A power-grid operator inspects its lines with multirotor drones, all built to one pattern. It needs an electric motor that turns one propeller, for new aircraft and as a spare. It buys by tender for several years, so motors from every batch must fit the same arms, propellers and speed controllers. Field workshops change worn bearings with hand tools; nobody lubricates in between. Crews carry the aircraft by hand and fly in rain, from −20 to 40 °C.

This is a middle-priced professional product: price counts, after flying time and reliability. The maker is a small motor firm with machining, winding, bonding, moulding and balancing, and outside suppliers for castings, pressings, plastics, heat treatment, coatings and standard parts.

| Need | Target or limit |
|---|---|
| Volume | 1,500 a year |
| Supply | 24 V battery; three-phase controller, 60 A at most, no sensor input |
| Speed constant | 175 rpm/V |
| Torque | 0.8 N m continuous, 2 N m briefly |
| Continuous shaft power | 260 W at 3,100 rpm |
| Thrust, 28-inch propeller | 4.5 kg for one minute |
| Diameter; height to propeller | 100 mm; 35 mm at most |
| Mass with leads | 420 g at most |
| Arm | Flat plate, open between four M4 screws on a 36 mm circle; screws enter 6 mm |
| Propeller | Flat seat, 28 mm or more; 12 mm spigot, 2.5 mm long; four M3 on 26 or 23 mm circles, entering 6 mm |
| Leads | Three, reaching 60 mm beyond the motor; 50 N pull on all together must not load a joint |
| Handling | 100 N from a hand on the top edge |
| Balance | ISO 21940-11, G2.5 |

# The design

### What the propeller asks for

At 24 V the unloaded speed is 175 × 24 = 4,200 rpm. Continuous duty is 0.8 N m × 325 rad/s = 260 W. I estimate that 4.5 kg of thrust on 28 inches takes 1.3 N m, still to be tested.

The structure carries 45 N of thrust upward, 2 N m of torque, and a hand's 100 N at 45 mm radius, which tilts the rotor with 4.5 N m.

### Torque from a large radius

| Choice | Alternative | Why it loses |
|---|---|---|
| Direct drive, rotor outside | Rotor inside, 100 mm across | With the same 13.5 mm core depth, the gap radius is 36.5 mm instead of 40.5. Torque goes with its square, so the core must be 23% longer and weighs about half as much again |
| Direct drive | Small fast motor with gears | Gears, more bearings, and grease to renew |
| 36 teeth, 42 poles | 24 teeth, 28 poles | Poles 1.5 times as wide need a flux ring 2.1 mm thick instead of 1.4: about 14 g more |
| Sprung upper bearing | Both outer rings fixed | A 60 K rise changes the fit by 13 mm × 9 × 10⁻⁶ × 60 = 0.007 mm, enough to upset a rigid preload |
| Base and bell from bar | Die castings | At 1,500 a year the dies cost more than the chips, and all fits need machining anyway |

The core is 81 mm across and 8 mm high. At 0.8 N m the mean shear in the gap is 0.8 / (2π × 0.0405² × 0.008) = 9.7 kPa, modest for a motor in a propeller's airstream. The price of 42 poles is frequency: 3,100 / 60 × 21 = 1,085 Hz. The core therefore has forty sheets of 0.2 mm.

### Nine turns give 175 rpm/V

With 21 pole pairs in star, the speed constant needs 1.5 mWb-turns a phase: 60 / (2π × √3 × 21 × 0.0015) = 175 rpm/V. Each phase is two parallel halves of six coils. Nine turns a coil make 54 in series, but neighbouring coils are 30° apart in phase, which costs 3.4%. Each tooth must therefore carry 29 µWb, or 1.5 T in its 2.4 × 8 mm section. That flux is an estimate to be confirmed by measuring the back voltage.

The torque constant is 0.055 N m/A, so 0.8 and 1.3 N m take about 15 and 24 A; for 2 N m I allow 38 A, with some saturation. Each half has about 1.7 m of 0.9 mm wire, 0.046 Ω. Two halves in parallel and two phases in series give 0.046 Ω between leads. One minute at 24 A puts 26 W into the copper. The 95 g of iron and 57 g of copper store 66 J/K, so copper loss alone adds 24 K. With iron loss I allow 45 K.

The gap is 0.5 mm. The magnets sit inside the steel ring, which carries their centrifugal force. Fingers on the bell space them.

### A bell that is also the fan

Eight spokes, 2.5 mm wide, join hub and rim. Air enters between them and through three ducts in the base, and leaves through 2.5 mm high slots in the rim. Spoke undersides clear the coil heads by just under 1 mm.

If one spoke takes the whole hand load, its weakest section, 4.5 mm deep at 28 mm radius, sees 100 × 17 / 8.6 = 198 MPa, against 240 for 6061-T6. Between spokes, the strip above an air slot is 2.3 × 2 mm and 26 mm long. A point load there gives 100 × 26 / 8 / 1.53 = 212 MPa before any twist. A hand spreads its load, but this is the bell's weak spot.

### Thrust goes through the lower bearing

Two 6900 bearings stand 13 mm apart. The tilting load puts 4,500 / 13 = 346 N on each, well under their static rating of about 1.3 kN. The lower one sits between a lip and a circlip and locates the rotor both ways. The upper one slides on a wave washer that preloads both with 30 N. Thrust adds to this, so the lower bearing carries 75 N. The circlip passes only 45 N to its groove, because the washer pushes back on it from above.

A head on the shaft takes the hub's pull. An M4 screw and a retainer clamp both inner rings, their spacer and a shim against the hub. At 1.6 N m the clamping force is about 1.6 / (0.2 × 0.004) = 2 kN.

Rain meets a closed shaft head, sealed to the hub, and a skirt that overlaps the bearing tube by 3.3 mm.

### Pieces and how they are made

| Piece | Material | Process and what it asks |
|---|---|---|
| Base | Aluminium 6061-T6 | Turned, milled, anodised; bearing and core seats in one chucking |
| Bell | Aluminium 6061-T6 | Turned, milled, anodised; spigot and shaft seat finished last, together |
| Flux ring | Mild steel S235 | Turned on the end of a tube, since a 1.4 mm wall distorts in jaws; painted |
| Shaft | Stainless steel 420 | Turned, hardened, ground; run-out for the wheel |
| Spacer, spring seat | Stainless steel 303 | Turned plain rings |
| Retainer | Alloy steel 42CrMo4 | Turned in one chucking, zinc plated |
| Lead clamp | Aluminium 6061-T6 | Milled; ears and jaw in one set-up |
| Laminations | Electrical steel M270-35A | Progressive die, which 60,000 a year pays for |
| Six half phases | Enamelled copper | Wound on the teeth; the slot mouth must pass the wire |
| Star link | Enamelled copper | Bent |

Bought: bearings, circlip, wave washer, shim, screws, 42 N45UH magnets, splices, sleeves, leads and class H epoxies.

### Wires that cannot reach the rotor

Starts and crossovers run in three lanes under the coils, cast in resin above the base's flange. The starts then go down through a window in the base to three 16 AWG silicone leads, which run out radially, more than 7 mm below the turning ring.

Beyond the splices, a clamp squeezes the insulated leads by 0.5 mm. With about 100 N of squeeze and friction of 0.3 on two faces, it holds 60 N when new. Silicone relaxes, and below 83 N of squeeze the grip falls under 50 N.

### Assembly, and a bearing change

1. Stack, bond and coat the core; wind it; solder star link and leads; test; cast the wiring.
2. Glue the stator onto the base, leads first through the window. Fit sleeve and clamp.
3. From above: lower bearing, circlip, spacer, spring seat, wave washer, upper bearing, shim.
4. Press the shaft into the bell; bond ring and magnets; balance.
5. Lower the rotor on a guide pin, because the magnets pull hard. Fit retainer and screw from below, with thread lock.

For new bearings, the screw comes out and the rotor lifts off. With the circlip removed, a tube through the 20 mm lip pushes out the lower bearing. No lead is unsoldered.

### Check against the brief

| Target | Verdict |
|---|---|
| 1,500 a year; price | Processes suit the volume; not costed |
| Same fit from every batch | Not shown: propeller bore, hole circles and speed constant still need tolerances |
| 24 V, sensorless, 60 A | Met: about 38 A at 2 N m; the controller must follow 1,470 Hz at 4,200 rpm |
| 175 rpm/V | To be tested |
| 0.8 N m, 260 W continuous | To be tested: 12 A/mm² in the copper depends on propeller air |
| 2 N m briefly; 4.5 kg for a minute | To be tested |
| 100 mm; 35 mm | Met: 90 mm; 30 mm |
| 420 g | About 370 g plus 5 g of leads, estimated; to be weighed |
| Arm | Met: four M4 through an 8 mm floor; screws must stay under 15 mm long inside, or they near the rotor |
| Propeller | Met: 31 mm seat, 12 mm bore 3 mm deep, M3 threaded 6 mm deep on both circles |
| Leads, 60 mm; 50 N | Length met: 72 mm. Pull to be tested on leads aged warm in the clamp; if they slip, the jaw must squeeze deeper |
| 100 N on the edge | Spoke holds: 198 MPa against 240. Strip between spokes to be tested, after adding twist to its 212 MPa; above 240 it must be deeper than 2 mm |
| G2.5 | To be tested: 124 g × 5.7 µm allows 0.7 g mm |
| Bearing change, no lubrication | Met by the sequence above and shielded bearings; workshops need the guide pin and the tube |
| Rain, −20 to 40 °C | To be tested; the core's tooth faces are bare and first need a thin rust-proof varnish that fits the 0.5 mm gap |

Two more points stay open. The open motor cools well but lets iron dust reach the gap; the operator must be asked whether its sites have any, and if so, windows, ducts and the core's open underside need a mesh. The core steel's grade covers 0.35 mm strip only, so the 0.2 mm sheets need a thin grade such as NO20, and its loss must be measured.

design.py (build123d, millimetres) builds the pieces and their assembly, and ends with product, the parts list, where each made piece names the folder of its shop programs. Its other words: bodies: what moves as one, the first standing still; joins: how the copies of a body hold; joints: a tree, each at 0 in the pose drawn; flexible: thin and springy; cables: drawn only; order: each copy with the way it comes from, and how far; show: about six seconds of the product at work; stands: false if it is held, hung or bolted down; mounted: what a wall, door or bench holds; part_of: the larger machine; in_place: wound, tied or threaded where it sits; carries: the load of its use; yearly: how many are made in a year; spec: the ratings, loads, sizes and flows of such a product; drives: what moves each axis; tools: tool points with their payload.

FILE: design.py
"""Flat outrunner motor for a drone propeller: 36 teeth, 42 poles, about 175 rpm/V."""
import math

from build123d import *


# ---- Outside. Heights (_Z) stand over the mounting face.
OUTER_D = 90
SEAT_Z = 30  # propeller seat
RIM_Z = 28
RING_Z, RING_H = 13, 9.5  # black flux ring
RING_TOP_Z = RING_Z + RING_H
LEAD_ANGLE = -118  # the way the leads leave; +x of all fixed pieces points there
EDGE = 0.3  # broken edges and lead-ins

# ---- Stator core
TEETH = 36
TOOTH_STEP = 360 / TEETH
CORE_D, CORE_BORE = 81, 54
SHEET_T, SHEETS = 0.2, 40
STACK_H = SHEET_T * SHEETS
STACK_Z = RING_Z
STACK_TOP_Z = STACK_Z + STACK_H
TOOTH_W = 2.4
ROOT_R, HEAD_R, LIP_R = 29.4, 39.2, 39.7  # slot floor, underside of a tooth's head, its lips
SLOT_MOUTH, SLOT_FILLET = 1.9, 0.4  # coated, the mouth leaves 1.5 for wire of 0.99 over its enamel
TAB_H, TAB_PLAY = 2.5, 0.3  # the tab in the bore keys the stack into the base's lead notch
COAT_T, COAT_BORE = 0.2, 56.4  # epoxy on the slots and both ends; bore and tooth faces stay bare

# ---- Magnets and flux ring
POLES = 42
AIR_GAP = 0.5
MAGNET_W, MAGNET_T, MAGNET_H, MAGNET_EDGE = 5, 2.5, STACK_H, 0.2
MAGNET_R = CORE_D / 2 + AIR_GAP + MAGNET_T / 2
RING_BORE = 87.2

# ---- Bell
SPOKES, SPOKE_W = 8, 2.5
SPOKE_STEP = 360 / SPOKES
SEAT_D = 31
PILOT_D = 12
RIM_R = 42.7  # inside of the top rim
FALL_D = 83.4  # the spokes fall from the seat to this circle
NOSE_R, CORNER_R = 7.5, 3.5  # ends of a window, at the hub and at the rim
VENT_Z, VENT_H, POST_W = 23.5, 2.5, 9  # air slots in the rim, and the posts between them
VENT_END_R, VENT_PATH_R = 8, 48.5  # the slots' ends are arcs of this radius, centred on this circle
PROP_THREAD, PROP_THREAD_H, PROP_HOLE_H = 3, 6, 6.8  # M3 for the propeller
PROP_PATTERNS = ((26, 0), (23, SPOKE_STEP))  # two circles of four holes: diameter, first angle
SPOKE_Z = 24.5  # underside of the spokes
HAUNCH_R, HAUNCH_ANGLE = 28, 30  # inside this radius they deepen toward the hub
SKIRT_Z, SKIRT_BORE = 17.5, 83  # lowest face of the bell
SPIGOT_D = RING_BORE - 0.06  # glue gap: the flux ring slides on cold, up to its shoulder
POCKET_W = MAGNET_W + 0.2  # the fingers between these pockets space the magnets
LIP_BORE, RECESS_Z = 28, 21.8  # water lip over the bearing tube
BOSS_D, BOSS_Z = 13.6, 21  # bears on the upper inner ring
HUB_BORE, HEAD_Z = 10.2, 25.8  # reamed seat of the shaft and the step under its head

# ---- Bearings 6900 and what is clamped with them
# The lower one locates the rotor, between the base's lip and a circlip; the upper one slides on a wave washer.
BEARING_BORE, BEARING_D, BEARING_W = 10, 22, 6
BEARING_SPAN = 13  # between the two rows of balls
INNER_RING_D, OUTER_RING_BORE, SHIELD_BORE, SHIELD_SUNK = 13.8, 18.2, 14, 0.3
SHIM_T = 0.2
HUB_SHIM_D, HUB_SHIM_BORE = 13, 10.1
WAVE_D, WAVE_BORE, WAVE_T, WAVE_H = 21.6, 17.8, 0.3, 1.2  # 2.06 high when free: 30 N of preload
SPACER_D, SPACER_BORE, SPACER_H = 13, 10.1, BEARING_SPAN - BEARING_W
UPPER_Z = BOSS_Z - SHIM_T - BEARING_W
LOWER_Z = UPPER_Z - BEARING_SPAN
WAVE_Z = UPPER_Z - WAVE_H
CLIP_T, CLIP_B, CLIP_LUG, CLIP_HOLE, CLIP_GAP = 1, 2.5, 4.2, 2, 5.1  # DIN 472, 22 x 1: thickness, width, lugs, plier holes, gap
CLIP_Z = LOWER_Z + BEARING_W
GROOVE_D, GROOVE_W = 23, 1.1  # DIN 472
GROOVE_Z = CLIP_Z + (CLIP_T - GROOVE_W) / 2
SPRING_SEAT_D, SPRING_SEAT_BORE = BEARING_D - 0.1, WAVE_BORE  # stands on the circlip and carries the wave washer
SPRING_SEAT_Z = CLIP_Z + CLIP_T
SPRING_SEAT_H = WAVE_Z - SPRING_SEAT_Z
SCREW_D, SCREW_PITCH, SCREW_L = 4, 0.7, 10  # ISO 10642 M4
SCREW_HEAD_D, SCREW_KEY, SCREW_KEY_H, SCREW_HOLE = 8.96, 2.5, 1.8, 4.5
RETAINER_D, RETAINER_T = 13.6, 1.3
RETAINER_PILOT_D, RETAINER_PILOT_H = BEARING_BORE - 0.1, 1.2
RETAINER_Z = LOWER_Z - RETAINER_T

# ---- Shaft
SHAFT_Z = LOWER_Z + RETAINER_PILOT_H + 0.6  # short of the retainer, so that the screw clamps the inner rings
JOURNAL_D = BEARING_BORE - 0.004  # h5
PRESS_D = HUB_BORE + 0.03
HEAD_D, HEAD_H = PILOT_D - 0.3, 1.2  # closed, and sealed to the hub: rain reaches neither the fit nor the screw
SHAFT_L = HEAD_Z + HEAD_H - SHAFT_Z
RELIEF_D, RELIEF_W = 9.9, 0.6  # run-out for the grinding wheel
SHAFT_THREAD_H, SHAFT_HOLE_H, DRILL_POINT = 9, 11, 140  # blind M4 for the retainer's screw

# ---- Base
FOOT_D, FOOT_H = 46, 3
FLANGE_D, FLANGE_Z, FLANGE_TOP_Z = 68, 5.4, 6.3  # the cone ends in this flange, which shields the wiring
SHOULDER_D = 56  # under the stack
STATOR_SEAT_D = CORE_BORE - 0.1  # glue gap
WELL_D, WELL_Z = 51, 8  # hollow inside the stator seat
TUBE_D, TUBE_TOP_Z = 27, UPPER_Z + BEARING_W  # its end runs inside the water lip
FIXED_BORE = BEARING_D - 0.018  # N7: the lower outer ring is pressed in dry
SLIDE_BORE = BEARING_D + 0.015  # H7: the upper outer ring slides over the wave washer
STOP_BORE = 20  # lip under the lower outer ring; a tube passes it and pushes that ring out
MOUNT_PCD, MOUNT_THREAD = 36, 4  # four M4 to the aircraft's arm
DUCT_W, DUCT_R, DUCT_SWEEP = 6.5, 17.5, 36  # three cooling ducts between the mounting ribs
NOTCH_W, NOTCH_X, NOTCH_FILLET = 14, 14, 4.5  # room for the winding's starts
WAY_W, WAY_X, WAY_FILLET = 12, 27.5, 2.6  # the leads go down through a window that ends here, and out under the flange
ROOF_Z = 5  # the leads are clamped up against this face

# ---- Winding: nine turns a tooth, three phases in star, each two parallel halves of six coils
WIRE_D, TURNS, TURN_PITCH, BEND_R = 0.9, 9, 1, 1.2  # the pitch leaves room for the enamel
FIRST_TURN_R = ROOT_R + COAT_T + TURN_PITCH / 2
COIL_SIDE = TOOTH_W / 2 + COAT_T + WIRE_D / 2
PAIRS, PAIR_STEP = 3, 6  # pairs of neighbouring coils in half a phase, and the teeth from one to the next
LANE_R, LANE_Z, LANE_PITCH = 32.7, 9.8, 1.2  # crossovers run under the coils, each phase one pitch lower
LANE_STRAIGHT = 1.6  # at both ends of a lane's arc
FOLD_X = 15.5  # the starts fold back here, inside the notch
STAR_Z, STAR_SWEEP, LAP_SWEEP = LANE_Z - 2 * LANE_PITCH, 100, 7  # the six ends lie along the star link
STAR_R = math.hypot(FIRST_TURN_R, COIL_SIDE) * math.cos(math.radians(LAP_SWEEP / 2)) - WIRE_D
RESIN_GAP, RESIN_FILM = 0.2, 0.02  # the resin round starts, crossovers and star: its room to the base, and to the copper
RESIN_Z = FLANGE_TOP_Z + RESIN_GAP

# ---- Leads
LEAD_D, STRAND_D, LEAD_PITCH = 2.8, 1.5, 3.2  # 16 AWG silicone wire
LEAD_END_X, TIP_L = 113, 4
LEAD_SPREAD, LEAD_SWAY = 4.5, -3  # pitch of the free ends, and how far they lie to one side
SLEEVE_X, SLEEVE_END_X, SLEEVE_T, SLEEVE_TAPER = 27, 67, 0.35, 2
SQUEEZE = 0.5  # of the sleeved leads, in the clamp
JAW_Z = ROOF_Z - (LEAD_D + 2 * SLEEVE_T - SQUEEZE)
LEAD_Z = (JAW_Z + ROOF_Z) / 2
SPLICE_X, SPLICE_L, SPLICE_BORE = 17.5, 8, 1.9
SHRINK_X, SHRINK_L = 16.5, 10

# ---- Lead clamp: it grips the insulated leads beyond the splices, and covers these from below
CLAMP_X, CLAMP_TAPER_X, EAR_END_X, CLAMP_END_X = 18, 25, 28.5, 33
CLAMP_W, JAW_W, CLAMP_FILLET, JAW_EDGE = 26, 13, 2, 0.5
CLAMP_Z, CLAMP_TOP_Z, CLAMP_PLAY = 0.2, 4, 0.2  # sunk under the mounting face, against a step in the foot
TROUGH_Z = 1.2  # keeps clear of the splices
CLAMP_SCREWS = ((21.5, 9.5), (21.5, -9.5))
CLAMP_THREAD, CLAMP_SCREW_L, CLAMP_HEAD_D, CLAMP_KEY, CLAMP_KEY_H, CLAMP_HOLE = 2.5, 8, 5.6, 1.5, 1.1, 2.9  # ISO 10642 M2.5

ON_FLOOR = (Align.CENTER, Align.CENTER, Align.MIN)


def turned(outline):
    """The half section through (radius, height) points, ready to revolve."""
    with BuildSketch(Plane.XZ) as section:
        with BuildLine():
            Polyline(*outline, close=True)
        make_face()
    return section.sketch


def plain_ring(outside, bore, height, edge=0):
    with BuildPart() as ring:
        with BuildSketch():
            Circle(outside / 2)
            Circle(bore / 2, mode=Mode.SUBTRACT)
        extrude(amount=height)
        if edge:
            chamfer(ring.edges().filter_by(GeomType.CIRCLE), edge)
    return ring.part


def polar(radius, angle, z=0):
    return Vector(radius, 0, z).rotate(Axis.Z, angle)


# ---------------------------------------------------------------- rotor

def window_points():
    """One window, which lies along +x: nose, ends of a spoke's flank, end of the corner, and the corner's centre; all on the +y side."""
    half = SPOKE_STEP / 2
    nose = (NOSE_R + SPOKE_W / 2) / math.sin(math.radians(half))
    corner = polar(RIM_R - CORNER_R, half - math.degrees(math.asin((CORNER_R + SPOKE_W / 2) / (RIM_R - CORNER_R))))
    across = polar(1, half + 90)
    return Vector(nose - NOSE_R, 0), Vector(nose, 0) + across * NOSE_R, corner + across * CORNER_R, corner.normalized() * RIM_R, corner


def window():
    nose, flank_in, flank_out, rim, _ = window_points()
    with BuildSketch() as outline:
        with BuildLine():
            flank = Line(flank_in, flank_out)
            TangentArc(flank_out, rim, tangent=flank % 1)
            mirror(about=Plane.XZ)
            ThreePointArc(flank_in, nose, (flank_in.X, -flank_in.Y))
            ThreePointArc(rim, (RIM_R, 0), (rim.X, -rim.Y))
        make_face()
    return outline.sketch


def vent_sweep():
    """Angle between the centres of an air slot's two ends."""
    r = OUTER_D / 2
    end = math.acos((VENT_PATH_R ** 2 + r ** 2 - VENT_END_R ** 2) / (2 * VENT_PATH_R * r))
    return SPOKE_STEP - 2 * math.degrees(math.asin(POST_W / 2 / r) + end)


def kidney(radius, sweep, width):
    """A slot with round ends, bent about the axis and centred on +x."""
    with BuildSketch() as slot:
        SlotArc(Edge.make_three_point_arc(polar(radius, -sweep / 2), (radius, 0), polar(radius, sweep / 2)), width)
    return slot.sketch


def make_bell():
    r = OUTER_D / 2
    haunch_foot = HAUNCH_R - (SPOKE_Z - SKIRT_Z) / math.tan(math.radians(HAUNCH_ANGLE))
    with BuildPart() as bell:
        revolve(turned([
            (PILOT_D / 2 + EDGE, SEAT_Z), (SEAT_D / 2, SEAT_Z), (FALL_D / 2, RIM_Z), (r - EDGE, RIM_Z), (r, RIM_Z - EDGE),  # seat, falling spokes, rim
            (r, RING_TOP_Z), (SPIGOT_D / 2, RING_TOP_Z), (SPIGOT_D / 2, SKIRT_Z + EDGE), (SPIGOT_D / 2 - EDGE, SKIRT_Z),  # spigot
            (SKIRT_BORE / 2, SKIRT_Z), (SKIRT_BORE / 2, SPOKE_Z), (HAUNCH_R, SPOKE_Z), (haunch_foot, SKIRT_Z),  # room for the coils
            (LIP_BORE / 2, SKIRT_Z), (LIP_BORE / 2, RECESS_Z), (BOSS_D / 2, RECESS_Z), (BOSS_D / 2, BOSS_Z),  # water lip and boss
            (HUB_BORE / 2, BOSS_Z), (HUB_BORE / 2, HEAD_Z - EDGE), (HUB_BORE / 2 + EDGE, HEAD_Z), (PILOT_D / 2, HEAD_Z), (PILOT_D / 2, SEAT_Z - EDGE),
        ]), Axis.Z)
        # Windows: they leave a ledge at the rim, and go right through nearer the hub
        with BuildSketch(Plane.XY.offset(VENT_Z)):
            with PolarLocations(0, SPOKES, SPOKE_STEP / 2):
                add(window())
        extrude(amount=SEAT_Z - VENT_Z, mode=Mode.SUBTRACT)
        with BuildSketch(Plane.XY.offset(SKIRT_Z)):
            with PolarLocations(0, SPOKES, SPOKE_STEP / 2):
                add(window())
            Circle((HAUNCH_R + SKIRT_BORE / 2) / 2, mode=Mode.INTERSECT)
        extrude(amount=VENT_Z - SKIRT_Z, mode=Mode.SUBTRACT)
        # Air slots in the rim
        with BuildSketch(Plane.XY.offset(VENT_Z)):
            with PolarLocations(0, SPOKES, SPOKE_STEP / 2):
                add(kidney(VENT_PATH_R, vent_sweep(), 2 * VENT_END_R))
        extrude(amount=VENT_H, mode=Mode.SUBTRACT)
        # Magnet pockets
        with BuildSketch(Plane.XY.offset(SKIRT_Z)):
            with PolarLocations(MAGNET_R, POLES):
                Rectangle(2 * MAGNET_T, POCKET_W)
        extrude(amount=STACK_TOP_Z - SKIRT_Z, mode=Mode.SUBTRACT)
        # Propeller screws
        with Locations((0, 0, SEAT_Z)):
            for circle, first in PROP_PATTERNS:
                with PolarLocations(circle / 2, 4, first):
                    Hole(PROP_THREAD / 2, PROP_HOLE_H)
    return bell.part


def make_flux_ring():
    return plain_ring(OUTER_D, RING_BORE, RING_H, EDGE)


def make_magnet():
    """Magnetised along x."""
    with BuildPart() as magnet:
        Box(MAGNET_T, MAGNET_W, MAGNET_H, align=ON_FLOOR)
        chamfer(magnet.edges(), MAGNET_EDGE)
    return magnet.part


def make_shaft():
    seat, head = BOSS_Z - SHAFT_Z, HEAD_Z - SHAFT_Z
    with BuildPart() as shaft:
        revolve(turned([
            (SCREW_D / 2, 0), (JOURNAL_D / 2 - EDGE, 0), (JOURNAL_D / 2, EDGE), (JOURNAL_D / 2, seat), (PRESS_D / 2, seat + EDGE),
            (PRESS_D / 2, head - RELIEF_W), (RELIEF_D / 2, head - RELIEF_W), (RELIEF_D / 2, head), (HEAD_D / 2, head),
            (HEAD_D / 2, SHAFT_L - EDGE), (HEAD_D / 2 - EDGE, SHAFT_L), (0, SHAFT_L),
            (0, SHAFT_HOLE_H + SCREW_D / 2 / math.tan(math.radians(DRILL_POINT / 2))), (SCREW_D / 2, SHAFT_HOLE_H),  # M4
        ]), Axis.Z)
    return shaft.part


def make_spacer():
    return plain_ring(SPACER_D, SPACER_BORE, SPACER_H, EDGE)


def make_retainer():
    top = RETAINER_T + RETAINER_PILOT_H
    with BuildPart() as retainer:
        revolve(turned([
            (SCREW_HEAD_D / 2, 0), (RETAINER_D / 2 - EDGE, 0), (RETAINER_D / 2, EDGE), (RETAINER_D / 2, RETAINER_T),
            (RETAINER_PILOT_D / 2, RETAINER_T), (RETAINER_PILOT_D / 2, top - EDGE), (RETAINER_PILOT_D / 2 - EDGE, top),
            (SCREW_HOLE / 2, top), (SCREW_HOLE / 2, (SCREW_HEAD_D - SCREW_HOLE) / 2),
        ]), Axis.Z)
    return retainer.part


def countersunk_screw(d, length, head, key, key_depth):
    with BuildPart() as screw:
        revolve(turned([(0, 0), (head / 2, 0), (d / 2, (d - head) / 2), (d / 2, EDGE - length), (d / 2 - EDGE, -length), (0, -length)]), Axis.Z)
        with BuildSketch():
            RegularPolygon(key / 2, 6, major_radius=False)
        extrude(amount=-key_depth, mode=Mode.SUBTRACT)
    return screw.part


def make_retainer_screw():
    return countersunk_screw(SCREW_D, SCREW_L, SCREW_HEAD_D, SCREW_KEY, SCREW_KEY_H)


# ---------------------------------------------------------------- bearings

def make_inner_ring():
    return plain_ring(INNER_RING_D, BEARING_BORE, BEARING_W)


def make_outer_ring():
    """With its two shields."""
    with BuildPart() as ring:
        add(plain_ring(BEARING_D, OUTER_RING_BORE, BEARING_W))
        chamfer(ring.edges().filter_by(GeomType.CIRCLE).group_by(SortBy.RADIUS)[-1], EDGE)
        with Locations((0, 0, SHIELD_SUNK)):
            add(plain_ring(OUTER_RING_BORE, SHIELD_BORE, BEARING_W - 2 * SHIELD_SUNK))
    return ring.part


def make_hub_shim():
    return plain_ring(HUB_SHIM_D, HUB_SHIM_BORE, SHIM_T)


def make_spring_seat():
    return plain_ring(SPRING_SEAT_D, SPRING_SEAT_BORE, SPRING_SEAT_H, EDGE)


def make_circlip():
    """Sprung into its groove, with the gap at -y."""
    outer = GROOVE_D / 2
    reach, across = outer - CLIP_LUG + CLIP_HOLE, CLIP_GAP / 2 + CLIP_HOLE  # a plier hole, from the axis and from the middle of the gap
    turn = math.asin(across / reach)
    with BuildPart() as clip:
        with BuildSketch() as flat:
            Circle(outer + CLIP_B)
            with Locations((0, -0.2 * CLIP_B)):
                Circle(outer - 0.8 * CLIP_B, mode=Mode.SUBTRACT)  # off centre: the ring thins toward its lugs
            with Locations(Rot(0, 0, math.degrees(turn))):
                with Locations((-CLIP_GAP / 4, -outer)):
                    Rectangle(2 * CLIP_HOLE + CLIP_GAP / 2, 2 * CLIP_LUG)
            mirror(about=Plane.YZ)
            Circle(outer, mode=Mode.INTERSECT)
            Rectangle(CLIP_GAP, 2 * outer, align=(Align.CENTER, Align.MAX), mode=Mode.SUBTRACT)
            fillet(flat.vertices(), 0.2 * CLIP_B)
            with Locations(*[(side * across, -reach * math.cos(turn)) for side in (-1, 1)]):
                Circle(CLIP_HOLE / 2, mode=Mode.SUBTRACT)
        extrude(amount=CLIP_T)
    return clip.part


def make_wave_washer():
    wave = (WAVE_H - WAVE_T) / 2
    rims = [Edge.make_spline([polar(d / 2, a, wave + wave * math.cos(math.radians(3 * a))) for a in range(0, 360, 10)], periodic=True) for d in (WAVE_BORE, WAVE_D)]
    with BuildPart() as washer:
        extrude(Face.make_surface_from_curves(*rims), amount=WAVE_T, dir=(0, 0, 1))
    return washer.part


# ---------------------------------------------------------------- stator

def make_base():
    from_x = (Align.MIN, Align.CENTER)
    with BuildPart() as base:
        revolve(turned([
            (STOP_BORE / 2 + EDGE, 0), (FOOT_D / 2 - EDGE, 0), (FOOT_D / 2, EDGE), (FOOT_D / 2, FOOT_H), (FLANGE_D / 2, FLANGE_Z),  # foot and cone
            (FLANGE_D / 2, FLANGE_TOP_Z), (SHOULDER_D / 2, FLANGE_TOP_Z), (SHOULDER_D / 2, STACK_Z),  # flange and shoulder
            (STATOR_SEAT_D / 2, STACK_Z), (STATOR_SEAT_D / 2, STACK_TOP_Z - EDGE), (STATOR_SEAT_D / 2 - EDGE, STACK_TOP_Z),  # stator seat
            (WELL_D / 2, STACK_TOP_Z), (WELL_D / 2, WELL_Z), (TUBE_D / 2, WELL_Z), (TUBE_D / 2, TUBE_TOP_Z),  # well and tube
            (SLIDE_BORE / 2 + EDGE, TUBE_TOP_Z), (SLIDE_BORE / 2, TUBE_TOP_Z - EDGE), (SLIDE_BORE / 2, GROOVE_Z + GROOVE_W),  # upper 6900
            (GROOVE_D / 2, GROOVE_Z + GROOVE_W), (GROOVE_D / 2, GROOVE_Z), (FIXED_BORE / 2 + EDGE, GROOVE_Z),  # circlip
            (FIXED_BORE / 2, GROOVE_Z - EDGE), (FIXED_BORE / 2, LOWER_Z), (STOP_BORE / 2, LOWER_Z), (STOP_BORE / 2, EDGE),  # lower 6900 and its lip
        ]), Axis.Z)
        # Cooling ducts
        with BuildSketch():
            with PolarLocations(0, 3, 90, 270):
                add(kidney(DUCT_R, DUCT_SWEEP, DUCT_W))
        extrude(amount=WELL_Z, mode=Mode.SUBTRACT)
        # Notch from above, window through its floor, and the leads' way out under the flange
        with BuildSketch(Plane.XY.offset(FLANGE_TOP_Z)):
            with Locations((NOTCH_X, 0)):
                RectangleRounded(FLANGE_D / 2, NOTCH_W, NOTCH_FILLET, align=from_x)
        extrude(amount=STACK_TOP_Z - FLANGE_TOP_Z, mode=Mode.SUBTRACT)
        for end, height in ((WAY_X, WELL_Z), (FLANGE_D, ROOF_Z)):
            with BuildSketch():
                with Locations((NOTCH_X, 0)):
                    RectangleRounded(end - NOTCH_X, WAY_W, WAY_FILLET, align=from_x)
            extrude(amount=height, mode=Mode.SUBTRACT)
        # Seat of the lead clamp
        with BuildSketch():
            with Locations((CLAMP_X - CLAMP_PLAY, 0)):
                Rectangle(FLANGE_D / 2, FLANGE_D, align=from_x)
        extrude(amount=CLAMP_TOP_Z, mode=Mode.SUBTRACT)
        # Mounting holes, and those of the clamp
        with Locations((0, 0, WELL_Z)):
            with PolarLocations(MOUNT_PCD / 2, 4, 45):
                Hole(MOUNT_THREAD / 2, WELL_Z)
            with Locations(*CLAMP_SCREWS):
                Hole(CLAMP_THREAD / 2, WELL_Z)
    return base.part


def slot_points():
    """Corners of the winding slot on +x, each with its radius; its mouth runs out past the teeth."""
    root, head = (Vector(r, -TOOTH_W / 2).rotate(Axis.Z, TOOTH_STEP / 2) for r in (ROOT_R, HEAD_R))
    side = [(root.X, root.Y, SLOT_FILLET), (head.X, head.Y, SLOT_FILLET), (LIP_R, SLOT_MOUTH / 2, 0), (CORE_D / 2 + 0.5, SLOT_MOUTH / 2, 0)]
    return [(x, -y, r) for x, y, r in side] + side[::-1]


def slot(inset=0):
    with BuildSketch() as outline:
        Polygon(*[p[:2] for p in slot_points()], align=None)
        fillet(outline.vertices().sort_by(Axis.X)[:4], SLOT_FILLET)
        if inset:
            offset(amount=-inset, kind=Kind.INTERSECTION)
    return outline.sketch


def slotted_disc(bore, inset=0):
    with BuildSketch() as disc:
        Circle(CORE_D / 2)
        Circle(bore / 2, mode=Mode.SUBTRACT)
        with PolarLocations(0, TEETH):
            add(slot(inset), mode=Mode.SUBTRACT)
    return disc.sketch


def make_lamination():
    with BuildPart() as sheet:
        with BuildSketch():
            add(slotted_disc(CORE_BORE))
            with Locations((SHOULDER_D / 2, 0)):
                Rectangle((SHOULDER_D - CORE_BORE) / 2 + TAB_H, NOTCH_W - TAB_PLAY, align=(Align.MAX, Align.CENTER))
        extrude(amount=SHEET_T)
    return sheet.part


def make_slot_insulation():
    with BuildPart() as coat:
        with BuildSketch(Plane.XY.offset(-COAT_T)):
            add(slotted_disc(COAT_BORE, COAT_T))
        extrude(amount=STACK_H + 2 * COAT_T)
        extrude(slotted_disc(CORE_BORE), amount=STACK_H, mode=Mode.SUBTRACT)
    return coat.part


def coil_sides(tooth, hand, way):
    """Where the wire passes the stack beside one tooth, from root to head. Teeth count from the leads, either way round; hand is the flank it starts on."""
    return [Vector(FIRST_TURN_R + k * TURN_PITCH / 2, -way * hand * (-1) ** k * COIL_SIDE).rotate(Axis.Z, way * (tooth + 0.5) * TOOTH_STEP) for k in range(2 * TURNS)]


def at_height(point, z):
    return Vector(point.X, point.Y, z)


def coil_bends(sides):
    """The half turns round a tooth, over and under it in turn: start, crown and end of each."""
    bends = []
    for k, (a, b) in enumerate(zip(sides, sides[1:])):
        z, way = (STACK_Z - COAT_T, -1) if k % 2 else (STACK_TOP_Z + COAT_T, 1)
        bends.append((at_height(a, z), at_height((a + b) / 2, z + way * (a - b).length / 2), at_height(b, z)))
    return bends


def corner_bends(points, radii):
    """The arcs that round the inner corners of a run of straights."""
    bends = []
    for a, b, c, r in zip(points, points[1:], points[2:], radii):
        back, on = (a - b).normalized(), (c - b).normalized()
        half = math.radians(back.get_angle(on)) / 2
        bends.append((b + back * (r / math.tan(half)), b + (back + on).normalized() * (r / math.sin(half) - r), b + on * (r / math.tan(half))))
    return bends


def lane(a, b, z):
    """Corners and their radii, from the lane outside the point a, along it, and in and up to b."""
    out, back = (p.normalized() * LANE_R for p in (a, b))
    half = math.radians(out.get_angle(back)) / 2
    apex = (out + back).normalized() * (LANE_R / math.cos(half))
    return [*(at_height(p, z) for p in (out, apex, back, b)), at_height(b, STACK_Z)], [BEND_R, LANE_R - LANE_STRAIGHT / math.tan(half), BEND_R, BEND_R]


def lead_in(side, phase, way, z):
    """Corners and their radii, from inside a phase's splice to the first tooth."""
    y = (1 - phase) * LEAD_PITCH + way * (1 if phase else -1) * (SPLICE_BORE - WIRE_D) / 2  # side by side, without crossing
    fold = [Vector(SPLICE_X + SPLICE_L / 2, y, LEAD_Z), Vector(FOLD_X, y, LEAD_Z), Vector(FOLD_X, y, z)]
    if abs(side.Y) < NOTCH_W / 2:
        return [*fold, at_height(side, z), at_height(side, STACK_Z)], [BEND_R] * 3
    corners, radii = lane(Vector(math.sqrt(LANE_R ** 2 - y ** 2), y), side, z)
    return fold + corners, [BEND_R] * 2 + radii


def coil_pairs(phase, way):
    """The two coils of a pair are opposed, and so is each pair to the next."""
    first = 2 * (phase if way > 0 else 2 - phase)
    return [[coil_sides(first + PAIR_STEP * k + n, way * (-1) ** (phase + k), way) for n in (0, 1)] for k in range(PAIRS)]


def wiring(phase, way):
    """Corners and their radii of what half a phase has under its coils: the start, two crossovers, and the end on the star link."""
    z, pairs = LANE_Z - phase * LANE_PITCH, coil_pairs(phase, way)
    runs = [lead_in(pairs[0][0][0], phase, way, z)]
    for (_, before), (after, _) in zip(pairs, pairs[1:]):
        corners, radii = lane(before[0], after[0], z)
        runs.append(([at_height(before[0], STACK_Z), at_height(before[0], z), *corners], [BEND_R, *radii]))
    end = at_height(pairs[-1][1][0], STAR_Z)
    return [*runs, ([at_height(end, STACK_Z), end, end.rotate(Axis.Z, (-1) ** phase * LAP_SWEEP)], [BEND_R])]


def winding_path(phase, way):
    """First point, bends and last point of half a phase."""
    runs = wiring(phase, way)
    bends = corner_bends(*runs[0])
    for (left, right), run in zip(coil_pairs(phase, way), runs[1:]):
        link = [at_height(left[-1], STACK_Z), at_height(left[-1], LANE_Z), at_height(right[-1], LANE_Z), at_height(right[-1], STACK_Z)]
        bends += coil_bends(left) + corner_bends(link, [BEND_R] * 2) + coil_bends(right[::-1]) + corner_bends(*run)
    return runs[0][0][0], bends, runs[-1][0][-1]


def bent_wire(here, bends, last, d=WIRE_D):
    edges = []
    for start, crown, end in bends:
        edges += [Edge.make_line(here, start), Edge.make_three_point_arc(start, crown, end)]
        here = end
    edges.append(Edge.make_line(here, last))
    with BuildPart() as wire:
        with BuildSketch(Plane(edges[0] @ 0, z_dir=edges[0] % 0)):
            Circle(d / 2)
        sweep(path=Wire(edges), clean=False)
    return wire.part


def winding(phase, way):
    return bent_wire(*winding_path(phase, way))


def make_winding_u1():
    return winding(0, 1)


def make_winding_u2():
    return winding(0, -1)


def make_winding_v1():
    return winding(1, 1)


def make_winding_v2():
    return winding(1, -1)


def make_winding_w1():
    return winding(2, 1)


def make_winding_w2():
    return winding(2, -1)


def star_arc(d):
    """Starts on +x and runs anticlockwise."""
    with BuildPart() as link:
        with BuildSketch(Plane.XZ):
            with Locations((STAR_R, 0)):
                Circle(d / 2)
        revolve(axis=Axis.Z, revolution_arc=STAR_SWEEP)
    return link.part


def make_star_link():
    return star_arc(WIRE_D)


STAR_PLACE = Pos(0, 0, STAR_Z) * Rot(0, 0, 180 - STAR_SWEEP / 2)


def make_winding_resin():
    """A ring under the coils' roots, with a tongue in the notch. It also soaks in between the turns"""
    top, bore = STACK_Z - COAT_T, WIRE_D + 2 * RESIN_FILM
    wires = [bent_wire(corners[0], corner_bends(corners, radii), corners[-1], bore) for phase in range(3) for way in (1, -1) for corners, radii in wiring(phase, way)]
    star = STAR_PLACE * star_arc(bore + 2 * RESIN_FILM)
    with BuildPart() as resin:
        with BuildSketch(Plane.XY.offset(RESIN_Z)):
            Circle(FLANGE_D / 2)
            Circle(SHOULDER_D / 2 + RESIN_GAP, mode=Mode.SUBTRACT)
            with Locations((NOTCH_X + RESIN_GAP, 0)):
                RectangleRounded(LANE_R - NOTCH_X, NOTCH_W - 2 * RESIN_GAP, NOTCH_FILLET - RESIN_GAP, align=(Align.MIN, Align.CENTER))
        extrude(amount=top - RESIN_Z)
        # The coils' heads
        with Locations((0, 0, top)):
            with PolarLocations(ROOT_R + COAT_T, TEETH, TOOTH_STEP / 2):
                Cylinder(COIL_SIDE + TURN_PITCH / 2, HEAD_R - ROOT_R, rotation=(0, 90, 0), align=ON_FLOOR, mode=Mode.SUBTRACT)
        # The wires that it holds
        add(wires, mode=Mode.SUBTRACT)
        add(star, mode=Mode.SUBTRACT)
    return resin.part


# ---------------------------------------------------------------- leads

def make_splice():
    return plain_ring(LEAD_D, SPLICE_BORE, SPLICE_L)


def make_joint_sleeve():
    return plain_ring(LEAD_PITCH, LEAD_D, SHRINK_L)


def make_lead_sleeve():
    """Along x, shrunk onto the three leads, and squeezed with them in the clamp."""
    jaw = CLAMP_END_X - SLEEVE_X
    rows = ((0, LEAD_D - SQUEEZE), (jaw, LEAD_D - SQUEEZE), (jaw + SLEEVE_TAPER, LEAD_D), (SLEEVE_END_X - SLEEVE_X, LEAD_D))
    with BuildPart() as sleeve:
        for wall, mode in ((SLEEVE_T, Mode.ADD), (0, Mode.SUBTRACT)):
            for x, inside in rows:
                with BuildSketch(Plane.YZ.offset(x)):
                    SlotOverall(2 * (LEAD_PITCH + LEAD_D + wall) - inside, inside + 2 * wall)
            loft(ruled=True, mode=mode)
    return sleeve.part


def clamp_outline():
    """Corners of the lead clamp, clockwise from the heel."""
    side = [(CLAMP_X, CLAMP_W / 2), (CLAMP_TAPER_X, CLAMP_W / 2), (CLAMP_END_X, JAW_W / 2)]
    return side + [(x, -y) for x, y in side[::-1]]


def make_lead_clamp():
    with BuildPart() as clamp:
        with BuildSketch(Plane.XY.offset(CLAMP_Z)) as outline:
            Polygon(*clamp_outline()[::-1], align=None)
            fillet(outline.vertices().sort_by(Axis.X)[:4], CLAMP_FILLET)
        extrude(amount=CLAMP_TOP_Z - CLAMP_Z)
        # The jaw, between and beyond the two ears
        with BuildSketch(Plane.XY.offset(JAW_Z)):
            Rectangle(2 * CLAMP_END_X, WAY_W)
            with Locations((EAR_END_X, 0)):
                Rectangle(CLAMP_END_X, CLAMP_W, align=(Align.MIN, Align.CENTER))
        extrude(amount=CLAMP_TOP_Z - JAW_Z, mode=Mode.SUBTRACT)
        # Trough under the splices
        with BuildSketch(Plane.XY.offset(TROUGH_Z)):
            RectangleRounded(2 * WAY_X, WAY_W, WAY_FILLET)
        extrude(amount=JAW_Z - TROUGH_Z, mode=Mode.SUBTRACT)
        # Broken edge where the leads leave
        with BuildSketch(Plane.XZ):
            with Locations((CLAMP_END_X, JAW_Z)):
                RegularPolygon(JAW_EDGE, 4)
        extrude(amount=CLAMP_W / 2, both=True, mode=Mode.SUBTRACT)
        with Locations(*[Pos(x, y, CLAMP_Z) * Rot(180, 0, 0) for x, y in CLAMP_SCREWS]):
            CounterSinkHole(CLAMP_HOLE / 2, CLAMP_HEAD_D / 2, CLAMP_TOP_Z, 90)
    return clamp.part


def make_clamp_screw():
    return countersunk_screw(CLAMP_THREAD, CLAMP_SCREW_L, CLAMP_HEAD_D, CLAMP_KEY, CLAMP_KEY_H)


def fixed(x, y, z):
    """A point or direction of the fixed side, in the product's frame."""
    return [round(v, 3) for v in Vector(x, y, z).rotate(Axis.Z, LEAD_ANGLE)]


if __name__ == "__main__":
    stator = Rot(0, 0, LEAD_ANGLE)
    lamination, magnet, inner_ring, outer_ring = make_lamination(), make_magnet(), make_inner_ring(), make_outer_ring()
    splice, joint_sleeve, clamp_screw = make_splice(), make_joint_sleeve(), make_clamp_screw()
    assembly = Compound(children=[
        stator * make_base(),  # Base-1
        *[stator * Pos(0, 0, STACK_Z + k * SHEET_T) * lamination for k in range(SHEETS)],  # Lamination
        stator * Pos(0, 0, STACK_Z) * make_slot_insulation(),  # Slot insulation-1
        stator * make_winding_u1(),  # Winding U1-1
        stator * make_winding_u2(),  # Winding U2-1
        stator * make_winding_v1(),  # Winding V1-1
        stator * make_winding_v2(),  # Winding V2-1
        stator * make_winding_w1(),  # Winding W1-1
        stator * make_winding_w2(),  # Winding W2-1
        stator * STAR_PLACE * make_star_link(),  # Star link-1
        stator * make_winding_resin(),  # Winding resin-1
        *[stator * Pos(SPLICE_X, k * LEAD_PITCH, LEAD_Z) * Rot(0, 90, 0) * splice for k in (1, 0, -1)],  # Splice
        *[stator * Pos(SHRINK_X, k * LEAD_PITCH, LEAD_Z) * Rot(0, 90, 0) * joint_sleeve for k in (1, 0, -1)],  # Joint sleeve
        stator * Pos(SLEEVE_X, 0, LEAD_Z) * make_lead_sleeve(),  # Lead sleeve-1
        stator * make_lead_clamp(),  # Lead clamp-1
        *[stator * Pos(x, y, CLAMP_Z) * Rot(180, 0, 0) * clamp_screw for x, y in CLAMP_SCREWS],  # Clamp screw
        *[Pos(0, 0, z) * outer_ring for z in (LOWER_Z, UPPER_Z)],  # Bearing outer ring
        *[Pos(0, 0, z) * inner_ring for z in (LOWER_Z, UPPER_Z)],  # Bearing inner ring
        Pos(0, 0, CLIP_Z) * make_circlip(),  # Circlip-1
        Pos(0, 0, SPRING_SEAT_Z) * make_spring_seat(),  # Spring seat-1
        Pos(0, 0, WAVE_Z) * make_wave_washer(),  # Wave washer-1
        Pos(0, 0, CLIP_Z) * make_spacer(),  # Spacer-1
        Pos(0, 0, TUBE_TOP_Z) * make_hub_shim(),  # Hub shim-1
        Location() * make_bell(),  # Bell-1
        Pos(0, 0, RING_Z) * make_flux_ring(),  # Flux ring-1
        # every second magnet is turned round, so that the poles alternate
        *[Rot(0, 0, k * 360 / POLES) * Pos(MAGNET_R, 0, STACK_Z) * Rot(0, 0, 180 * k) * magnet for k in range(POLES)],  # Magnet
        Pos(0, 0, SHAFT_Z) * make_shaft(),  # Shaft-1
        Pos(0, 0, RETAINER_Z) * make_retainer(),  # Retainer-1
        Pos(0, 0, RETAINER_Z) * Rot(180, 0, 0) * make_retainer_screw(),  # Retainer screw-1
    ])

KV, VOLTS, THRUST_KG, RATED_NM, PEAK_NM = 175, 24, 4.5, 0.8, 2  # ratings
UP, DOWN, OUT = [0, 0, 1], [0, 0, -1], fixed(1, 0, 0)
LAMINATIONS = [f"Lamination-{k + 1}" for k in range(SHEETS)]
MAGNETS = [f"Magnet-{k + 1}" for k in range(POLES)]
HALVES = [f"{phase}{half}" for phase in "UVW" for half in (1, 2)]
WINDINGS = [f"Winding {half}-1" for half in HALVES]
SPLICES = [f"Splice-{k + 1}" for k in range(3)]
JOINT_SLEEVES = [f"Joint sleeve-{k + 1}" for k in range(3)]
RED, ENAMEL = "#7c1222 anodised aluminium", "#74361f varnished copper"

product = {
    "name": "Flat outrunner motor for a drone propeller",
    "yearly": 1500,
    "part_of": "multirotor drone",
    "stands": False,
    "mounted": ["Base-1"],
    "pieces": {
        "Base": {"folder": "base", "material": "aluminium 6061-T6", "finish": RED},
        "Bell": {"folder": "bell", "material": "aluminium 6061-T6", "finish": RED},  # the putty that balances each rotor is left out
        "Flux ring": {"folder": "flux_ring", "material": "mild steel S235", "finish": "black paint"},
        "Shaft": {"folder": "shaft", "material": "stainless steel 420", "finish": "blackened steel"},
        "Spacer": {"folder": "spacer", "material": "stainless steel 303", "finish": "stainless steel"},
        "Spring seat": {"folder": "spring_seat", "material": "stainless steel 303", "finish": "stainless steel"},
        "Lead clamp": {"folder": "lead_clamp", "material": "aluminium 6061-T6", "finish": RED},
        "Retainer": {"folder": "retainer", "material": "alloy steel 42CrMo4", "finish": "zinc steel"},
        "Lamination": {"folder": "lamination", "material": "electrical steel M270-35A", "finish": "grey steel"},
        # The wire comes enamelled and a flyer lays it on the teeth
        **{f"Winding {half}": {"folder": f"winding_{half.lower()}", "material": "copper", "finish": ENAMEL, "flexible": True} for half in HALVES},
        "Star link": {"folder": "star_link", "material": "copper", "finish": ENAMEL},
        "Slot insulation": {"bought": "epoxy resin powder, class H, fused onto the stack", "material": "epoxy resin", "finish": "#2b1a1a plastic", "grams": 2.8},
        "Winding resin": {"bought": "epoxy potting resin, two-part, class H, cured on the winding", "material": "epoxy resin", "finish": "#2b1a1a plastic", "grams": 8},
        "Magnet": {"bought": "neodymium block magnet 8 x 5 x 2.5, N45UH, magnetised through its thickness", "material": "neodymium", "finish": "nickel", "grams": 0.75},
        "Bearing outer ring": {"bought": "BEARING 6900"},
        "Bearing inner ring": {"bought": "BEARING 6900"},
        "Wave washer": {"bought": "wave spring washer for bearing 608, 21.6 x 17.8 x 0.3, 30 N", "material": "spring steel", "finish": "bright steel", "grams": 0.277, "flexible": True},
        "Circlip": {"bought": "bore circlip DIN 472 22 x 1, groove 23 x 1.1", "material": "spring steel", "finish": "blackened spring steel", "grams": 1.012},
        "Hub shim": {"bought": "shim ring 10 x 13 x 0.2, stainless steel", "material": "stainless steel", "finish": "steel", "grams": 0.08},
        "Retainer screw": {"bought": "ISO10642 M4x10", "finish": "zinc steel"},
        "Clamp screw": {"bought": "ISO10642 M2.5x8", "finish": "stainless steel"},
        "Splice": {"bought": "butt splice 2.8 x 1.9 x 8, tinned copper, 40 A", "material": "copper", "finish": "tin", "grams": 0.24},
        "Joint sleeve": {"bought": "heat-shrink tube 4.8 mm, thin wall, black, 10 long", "material": "polyolefin", "finish": "black plastic", "grams": 0.03, "flexible": True},
        "Lead sleeve": {"bought": "heat-shrink tube 9.5 mm, white, 40 long", "material": "polyolefin", "finish": "white plastic", "grams": 0.4, "flexible": True},
    },
    "bodies": {
        "stator": ["Base-1"],
        "rotor": ["Bell-1", "Flux ring-1", *MAGNETS, "Shaft-1", "Hub shim-1", "Bearing inner ring-1", "Bearing inner ring-2", "Spacer-1", "Retainer-1", "Retainer screw-1"],
    },
    "joins": [
        *[[a, b, "glue"] for a, b in zip(LAMINATIONS, LAMINATIONS[1:])],
        *[[sheet, "Base-1", "glue"] for sheet in LAMINATIONS],
        *[["Slot insulation-1", sheet, "glue"] for sheet in (LAMINATIONS[0], LAMINATIONS[-1])],  # fused to the slots of every sheet
        *[[wire, "Slot insulation-1", "glue"] for wire in WINDINGS],  # impregnated and cured
        *[[held, "Winding resin-1", "glue"] for held in (*WINDINGS, "Star link-1", "Slot insulation-1")],
        *[[wire, SPLICES[k // 2], "solder"] for k, wire in enumerate(WINDINGS)],
        *[[wire, "Star link-1", "solder"] for wire in WINDINGS],  # each end is stripped and lapped 2.5 mm
        *[[sleeve, joint, "press"] for sleeve, joint in zip(JOINT_SLEEVES, SPLICES)],  # shrunk on
        ["Bearing outer ring-1", "Base-1", "press"],
        ["Circlip-1", "Base-1", "snap"],
        ["Shaft-1", "Bell-1", "press"],
        ["Shaft-1", "Bell-1", "glue"],  # retaining compound seals the gap round the head
        ["Retainer screw-1", "Shaft-1", "glue"],  # medium thread lock, tightened to 1.6 N m
        ["Flux ring-1", "Bell-1", "glue"],  # the magnets, glued to both, key the ring to the fingers
        *[[block, seat, "glue"] for block in MAGNETS for seat in ("Flux ring-1", "Bell-1")],
    ],
    "joints": [{"name": "rotor", "type": "hinge", "on": "stator", "moves": "rotor", "at": [0, 0, UPPER_Z], "axis": UP}],
    # Direct drive, 175 rpm/V and 0.055 N m/A: 1.5 milliweber-turns a phase, 21 pole pairs, in star. The speed is that without load.
    "drives": [{"joint": "rotor", "by": ["Winding U1-1", "Magnet-1"], "rated": RATED_NM, "peak": PEAK_NM, "speed": KV * VOLTS * 360 / 60, "brake": False}],
    # Full throttle gives 4.5 kg for one minute: 1.3 N m and 24 A, which warm the stator by 45 K at most.
    "tools": [{"on": "Bell-1", "at": [0, 0, SEAT_Z], "payload_kg": THRUST_KG}],
    # Supply: 24 V from the aircraft's six-cell battery, through its 40 to 60 A speed controller, which also stops the motor.
    # Motor: 15 A rated and 38 A briefly, on three 16 AWG leads with tinned ends. Each lead is soldered in its splice to
    # both halves of a phase, U, V or W; the star link joins the six far ends.
    # There is no brake, encoder, sensor or board: the controller commutates by the back voltage.
    "cables": [
        *[{"d": LEAD_D, "finish": "black rubber", "through": [
            ["stator", fixed(SPLICE_X + SPLICE_L, k * LEAD_PITCH, LEAD_Z), OUT],
            ["stator", fixed(SLEEVE_END_X + 1, k * LEAD_PITCH, LEAD_Z), OUT],
            ["stator", fixed(LEAD_END_X, LEAD_SWAY + k * LEAD_SPREAD, LEAD_D / 2), OUT]]} for k in (-1, 0, 1)],
        *[{"d": STRAND_D, "finish": "tin", "through": [
            ["stator", fixed(SPLICE_X + SPLICE_L / 2, k * LEAD_PITCH, LEAD_Z), OUT],
            ["stator", fixed(SPLICE_X + SPLICE_L, k * LEAD_PITCH, LEAD_Z), OUT]]} for k in (-1, 0, 1)],
        *[{"d": STRAND_D, "finish": "tin", "through": [
            ["stator", fixed(LEAD_END_X, LEAD_SWAY + k * LEAD_SPREAD, LEAD_D / 2), OUT],
            ["stator", fixed(LEAD_END_X + TIP_L, LEAD_SWAY + k * LEAD_SPREAD, LEAD_D / 2), OUT]]} for k in (-1, 0, 1)],
    ],
    "order": [
        {"put": ["Base-1"]},
        {"group": "wound stator", "steps": [
            {"put": LAMINATIONS[:1]},
            *[{"put": [sheet], "from": UP, "travel": 5} for sheet in LAMINATIONS[1:]],
            {"put": ["Slot insulation-1"], "in_place": "poured"},  # charged powder is drawn onto the cold stack and then fused
            *[{"put": [wire], "in_place": "wound"} for wire in WINDINGS],
            {"put": ["Star link-1"], "from": DOWN, "travel": 10},
            *[{"put": [joint], "from": OUT, "travel": 30} for joint in SPLICES],
            *[{"put": [sleeve], "from": OUT, "travel": 30} for sleeve in JOINT_SLEEVES],
            {"put": ["Winding resin-1"], "in_place": "poured"},  # in a silicone ring mould, after the winding has been tested
        ]},
        {"put": ["@wound stator"], "from": UP, "travel": 25},  # its leads go ahead, through the window
        {"put": ["Lead sleeve-1"], "from": OUT, "travel": 30},
        {"put": ["Lead clamp-1"], "from": DOWN, "travel": 10},
        {"put": ["Clamp screw-1", "Clamp screw-2"], "from": DOWN, "travel": 12},
        {"put": ["Bearing outer ring-1", "Bearing inner ring-1"], "from": UP, "travel": 25},
        {"put": ["Circlip-1"], "from": UP, "travel": 20},
        {"put": ["Spacer-1"], "from": UP, "travel": 20},
        {"put": ["Spring seat-1"], "from": UP, "travel": 20},
        {"put": ["Wave washer-1"], "from": UP, "travel": 20},
        {"put": ["Bearing outer ring-2", "Bearing inner ring-2"], "from": UP, "travel": 15},
        {"put": ["Hub shim-1"], "from": UP, "travel": 10},
        {"group": "bell with magnets", "steps": [
            {"put": ["Bell-1"]},
            {"put": ["Shaft-1"], "from": UP, "travel": 30},
            {"put": ["Flux ring-1"], "from": DOWN, "travel": 20},
            {"put": MAGNETS, "from": DOWN, "travel": 20},
        ]},
        # A tapered guide pin, screwed into the shaft, lines up shim and spacer and holds the rotor off the teeth; it is a tool
        {"put": ["@bell with magnets"], "from": UP, "travel": 25},
        {"put": ["Retainer-1"], "from": DOWN, "travel": 10},
        {"put": ["Retainer screw-1"], "from": DOWN, "travel": 15},
    ],
    "show": [
        {"move": {"rotor": 90}, "seconds": 1.5},
        {"move": {"rotor": 1080}, "seconds": 3, "steady": True},
        {"move": {"rotor": 1440}, "seconds": 1.5},
    ],
    "carries": [{"on": ["Bell-1"], "newtons": 10 * THRUST_KG, "way": UP}],
    "spec": {
        "grams": 370,
        "size": [OUTER_D, None, SEAT_Z],
        "volts": VOLTS,
        "watts": 260,  # at the shaft: rated torque at 3,100 rpm
        "loads": [
            {"on": "Bell-1", "newtons": 10 * THRUST_KG, "way": UP, "at": [0, 0, SEAT_Z]},
            {"joint": "rotor", "newton_metres": PEAK_NM},
            {"on": "Bell-1", "newtons": 100, "way": DOWN, "at": [RIM_R, 0, RIM_Z]},  # a hand on the rim
            {"on": "Lead clamp-1", "newtons": 100, "way": DOWN, "at": fixed((WAY_X + CLAMP_END_X) / 2, 0, JAW_Z)},  # the squeezed leads
        ],
        "mates": [["Base-1", f"PCD {MOUNT_PCD}"], *[["Bell-1", f"PCD {circle}"] for circle, _ in PROP_PATTERNS]],
    },
}
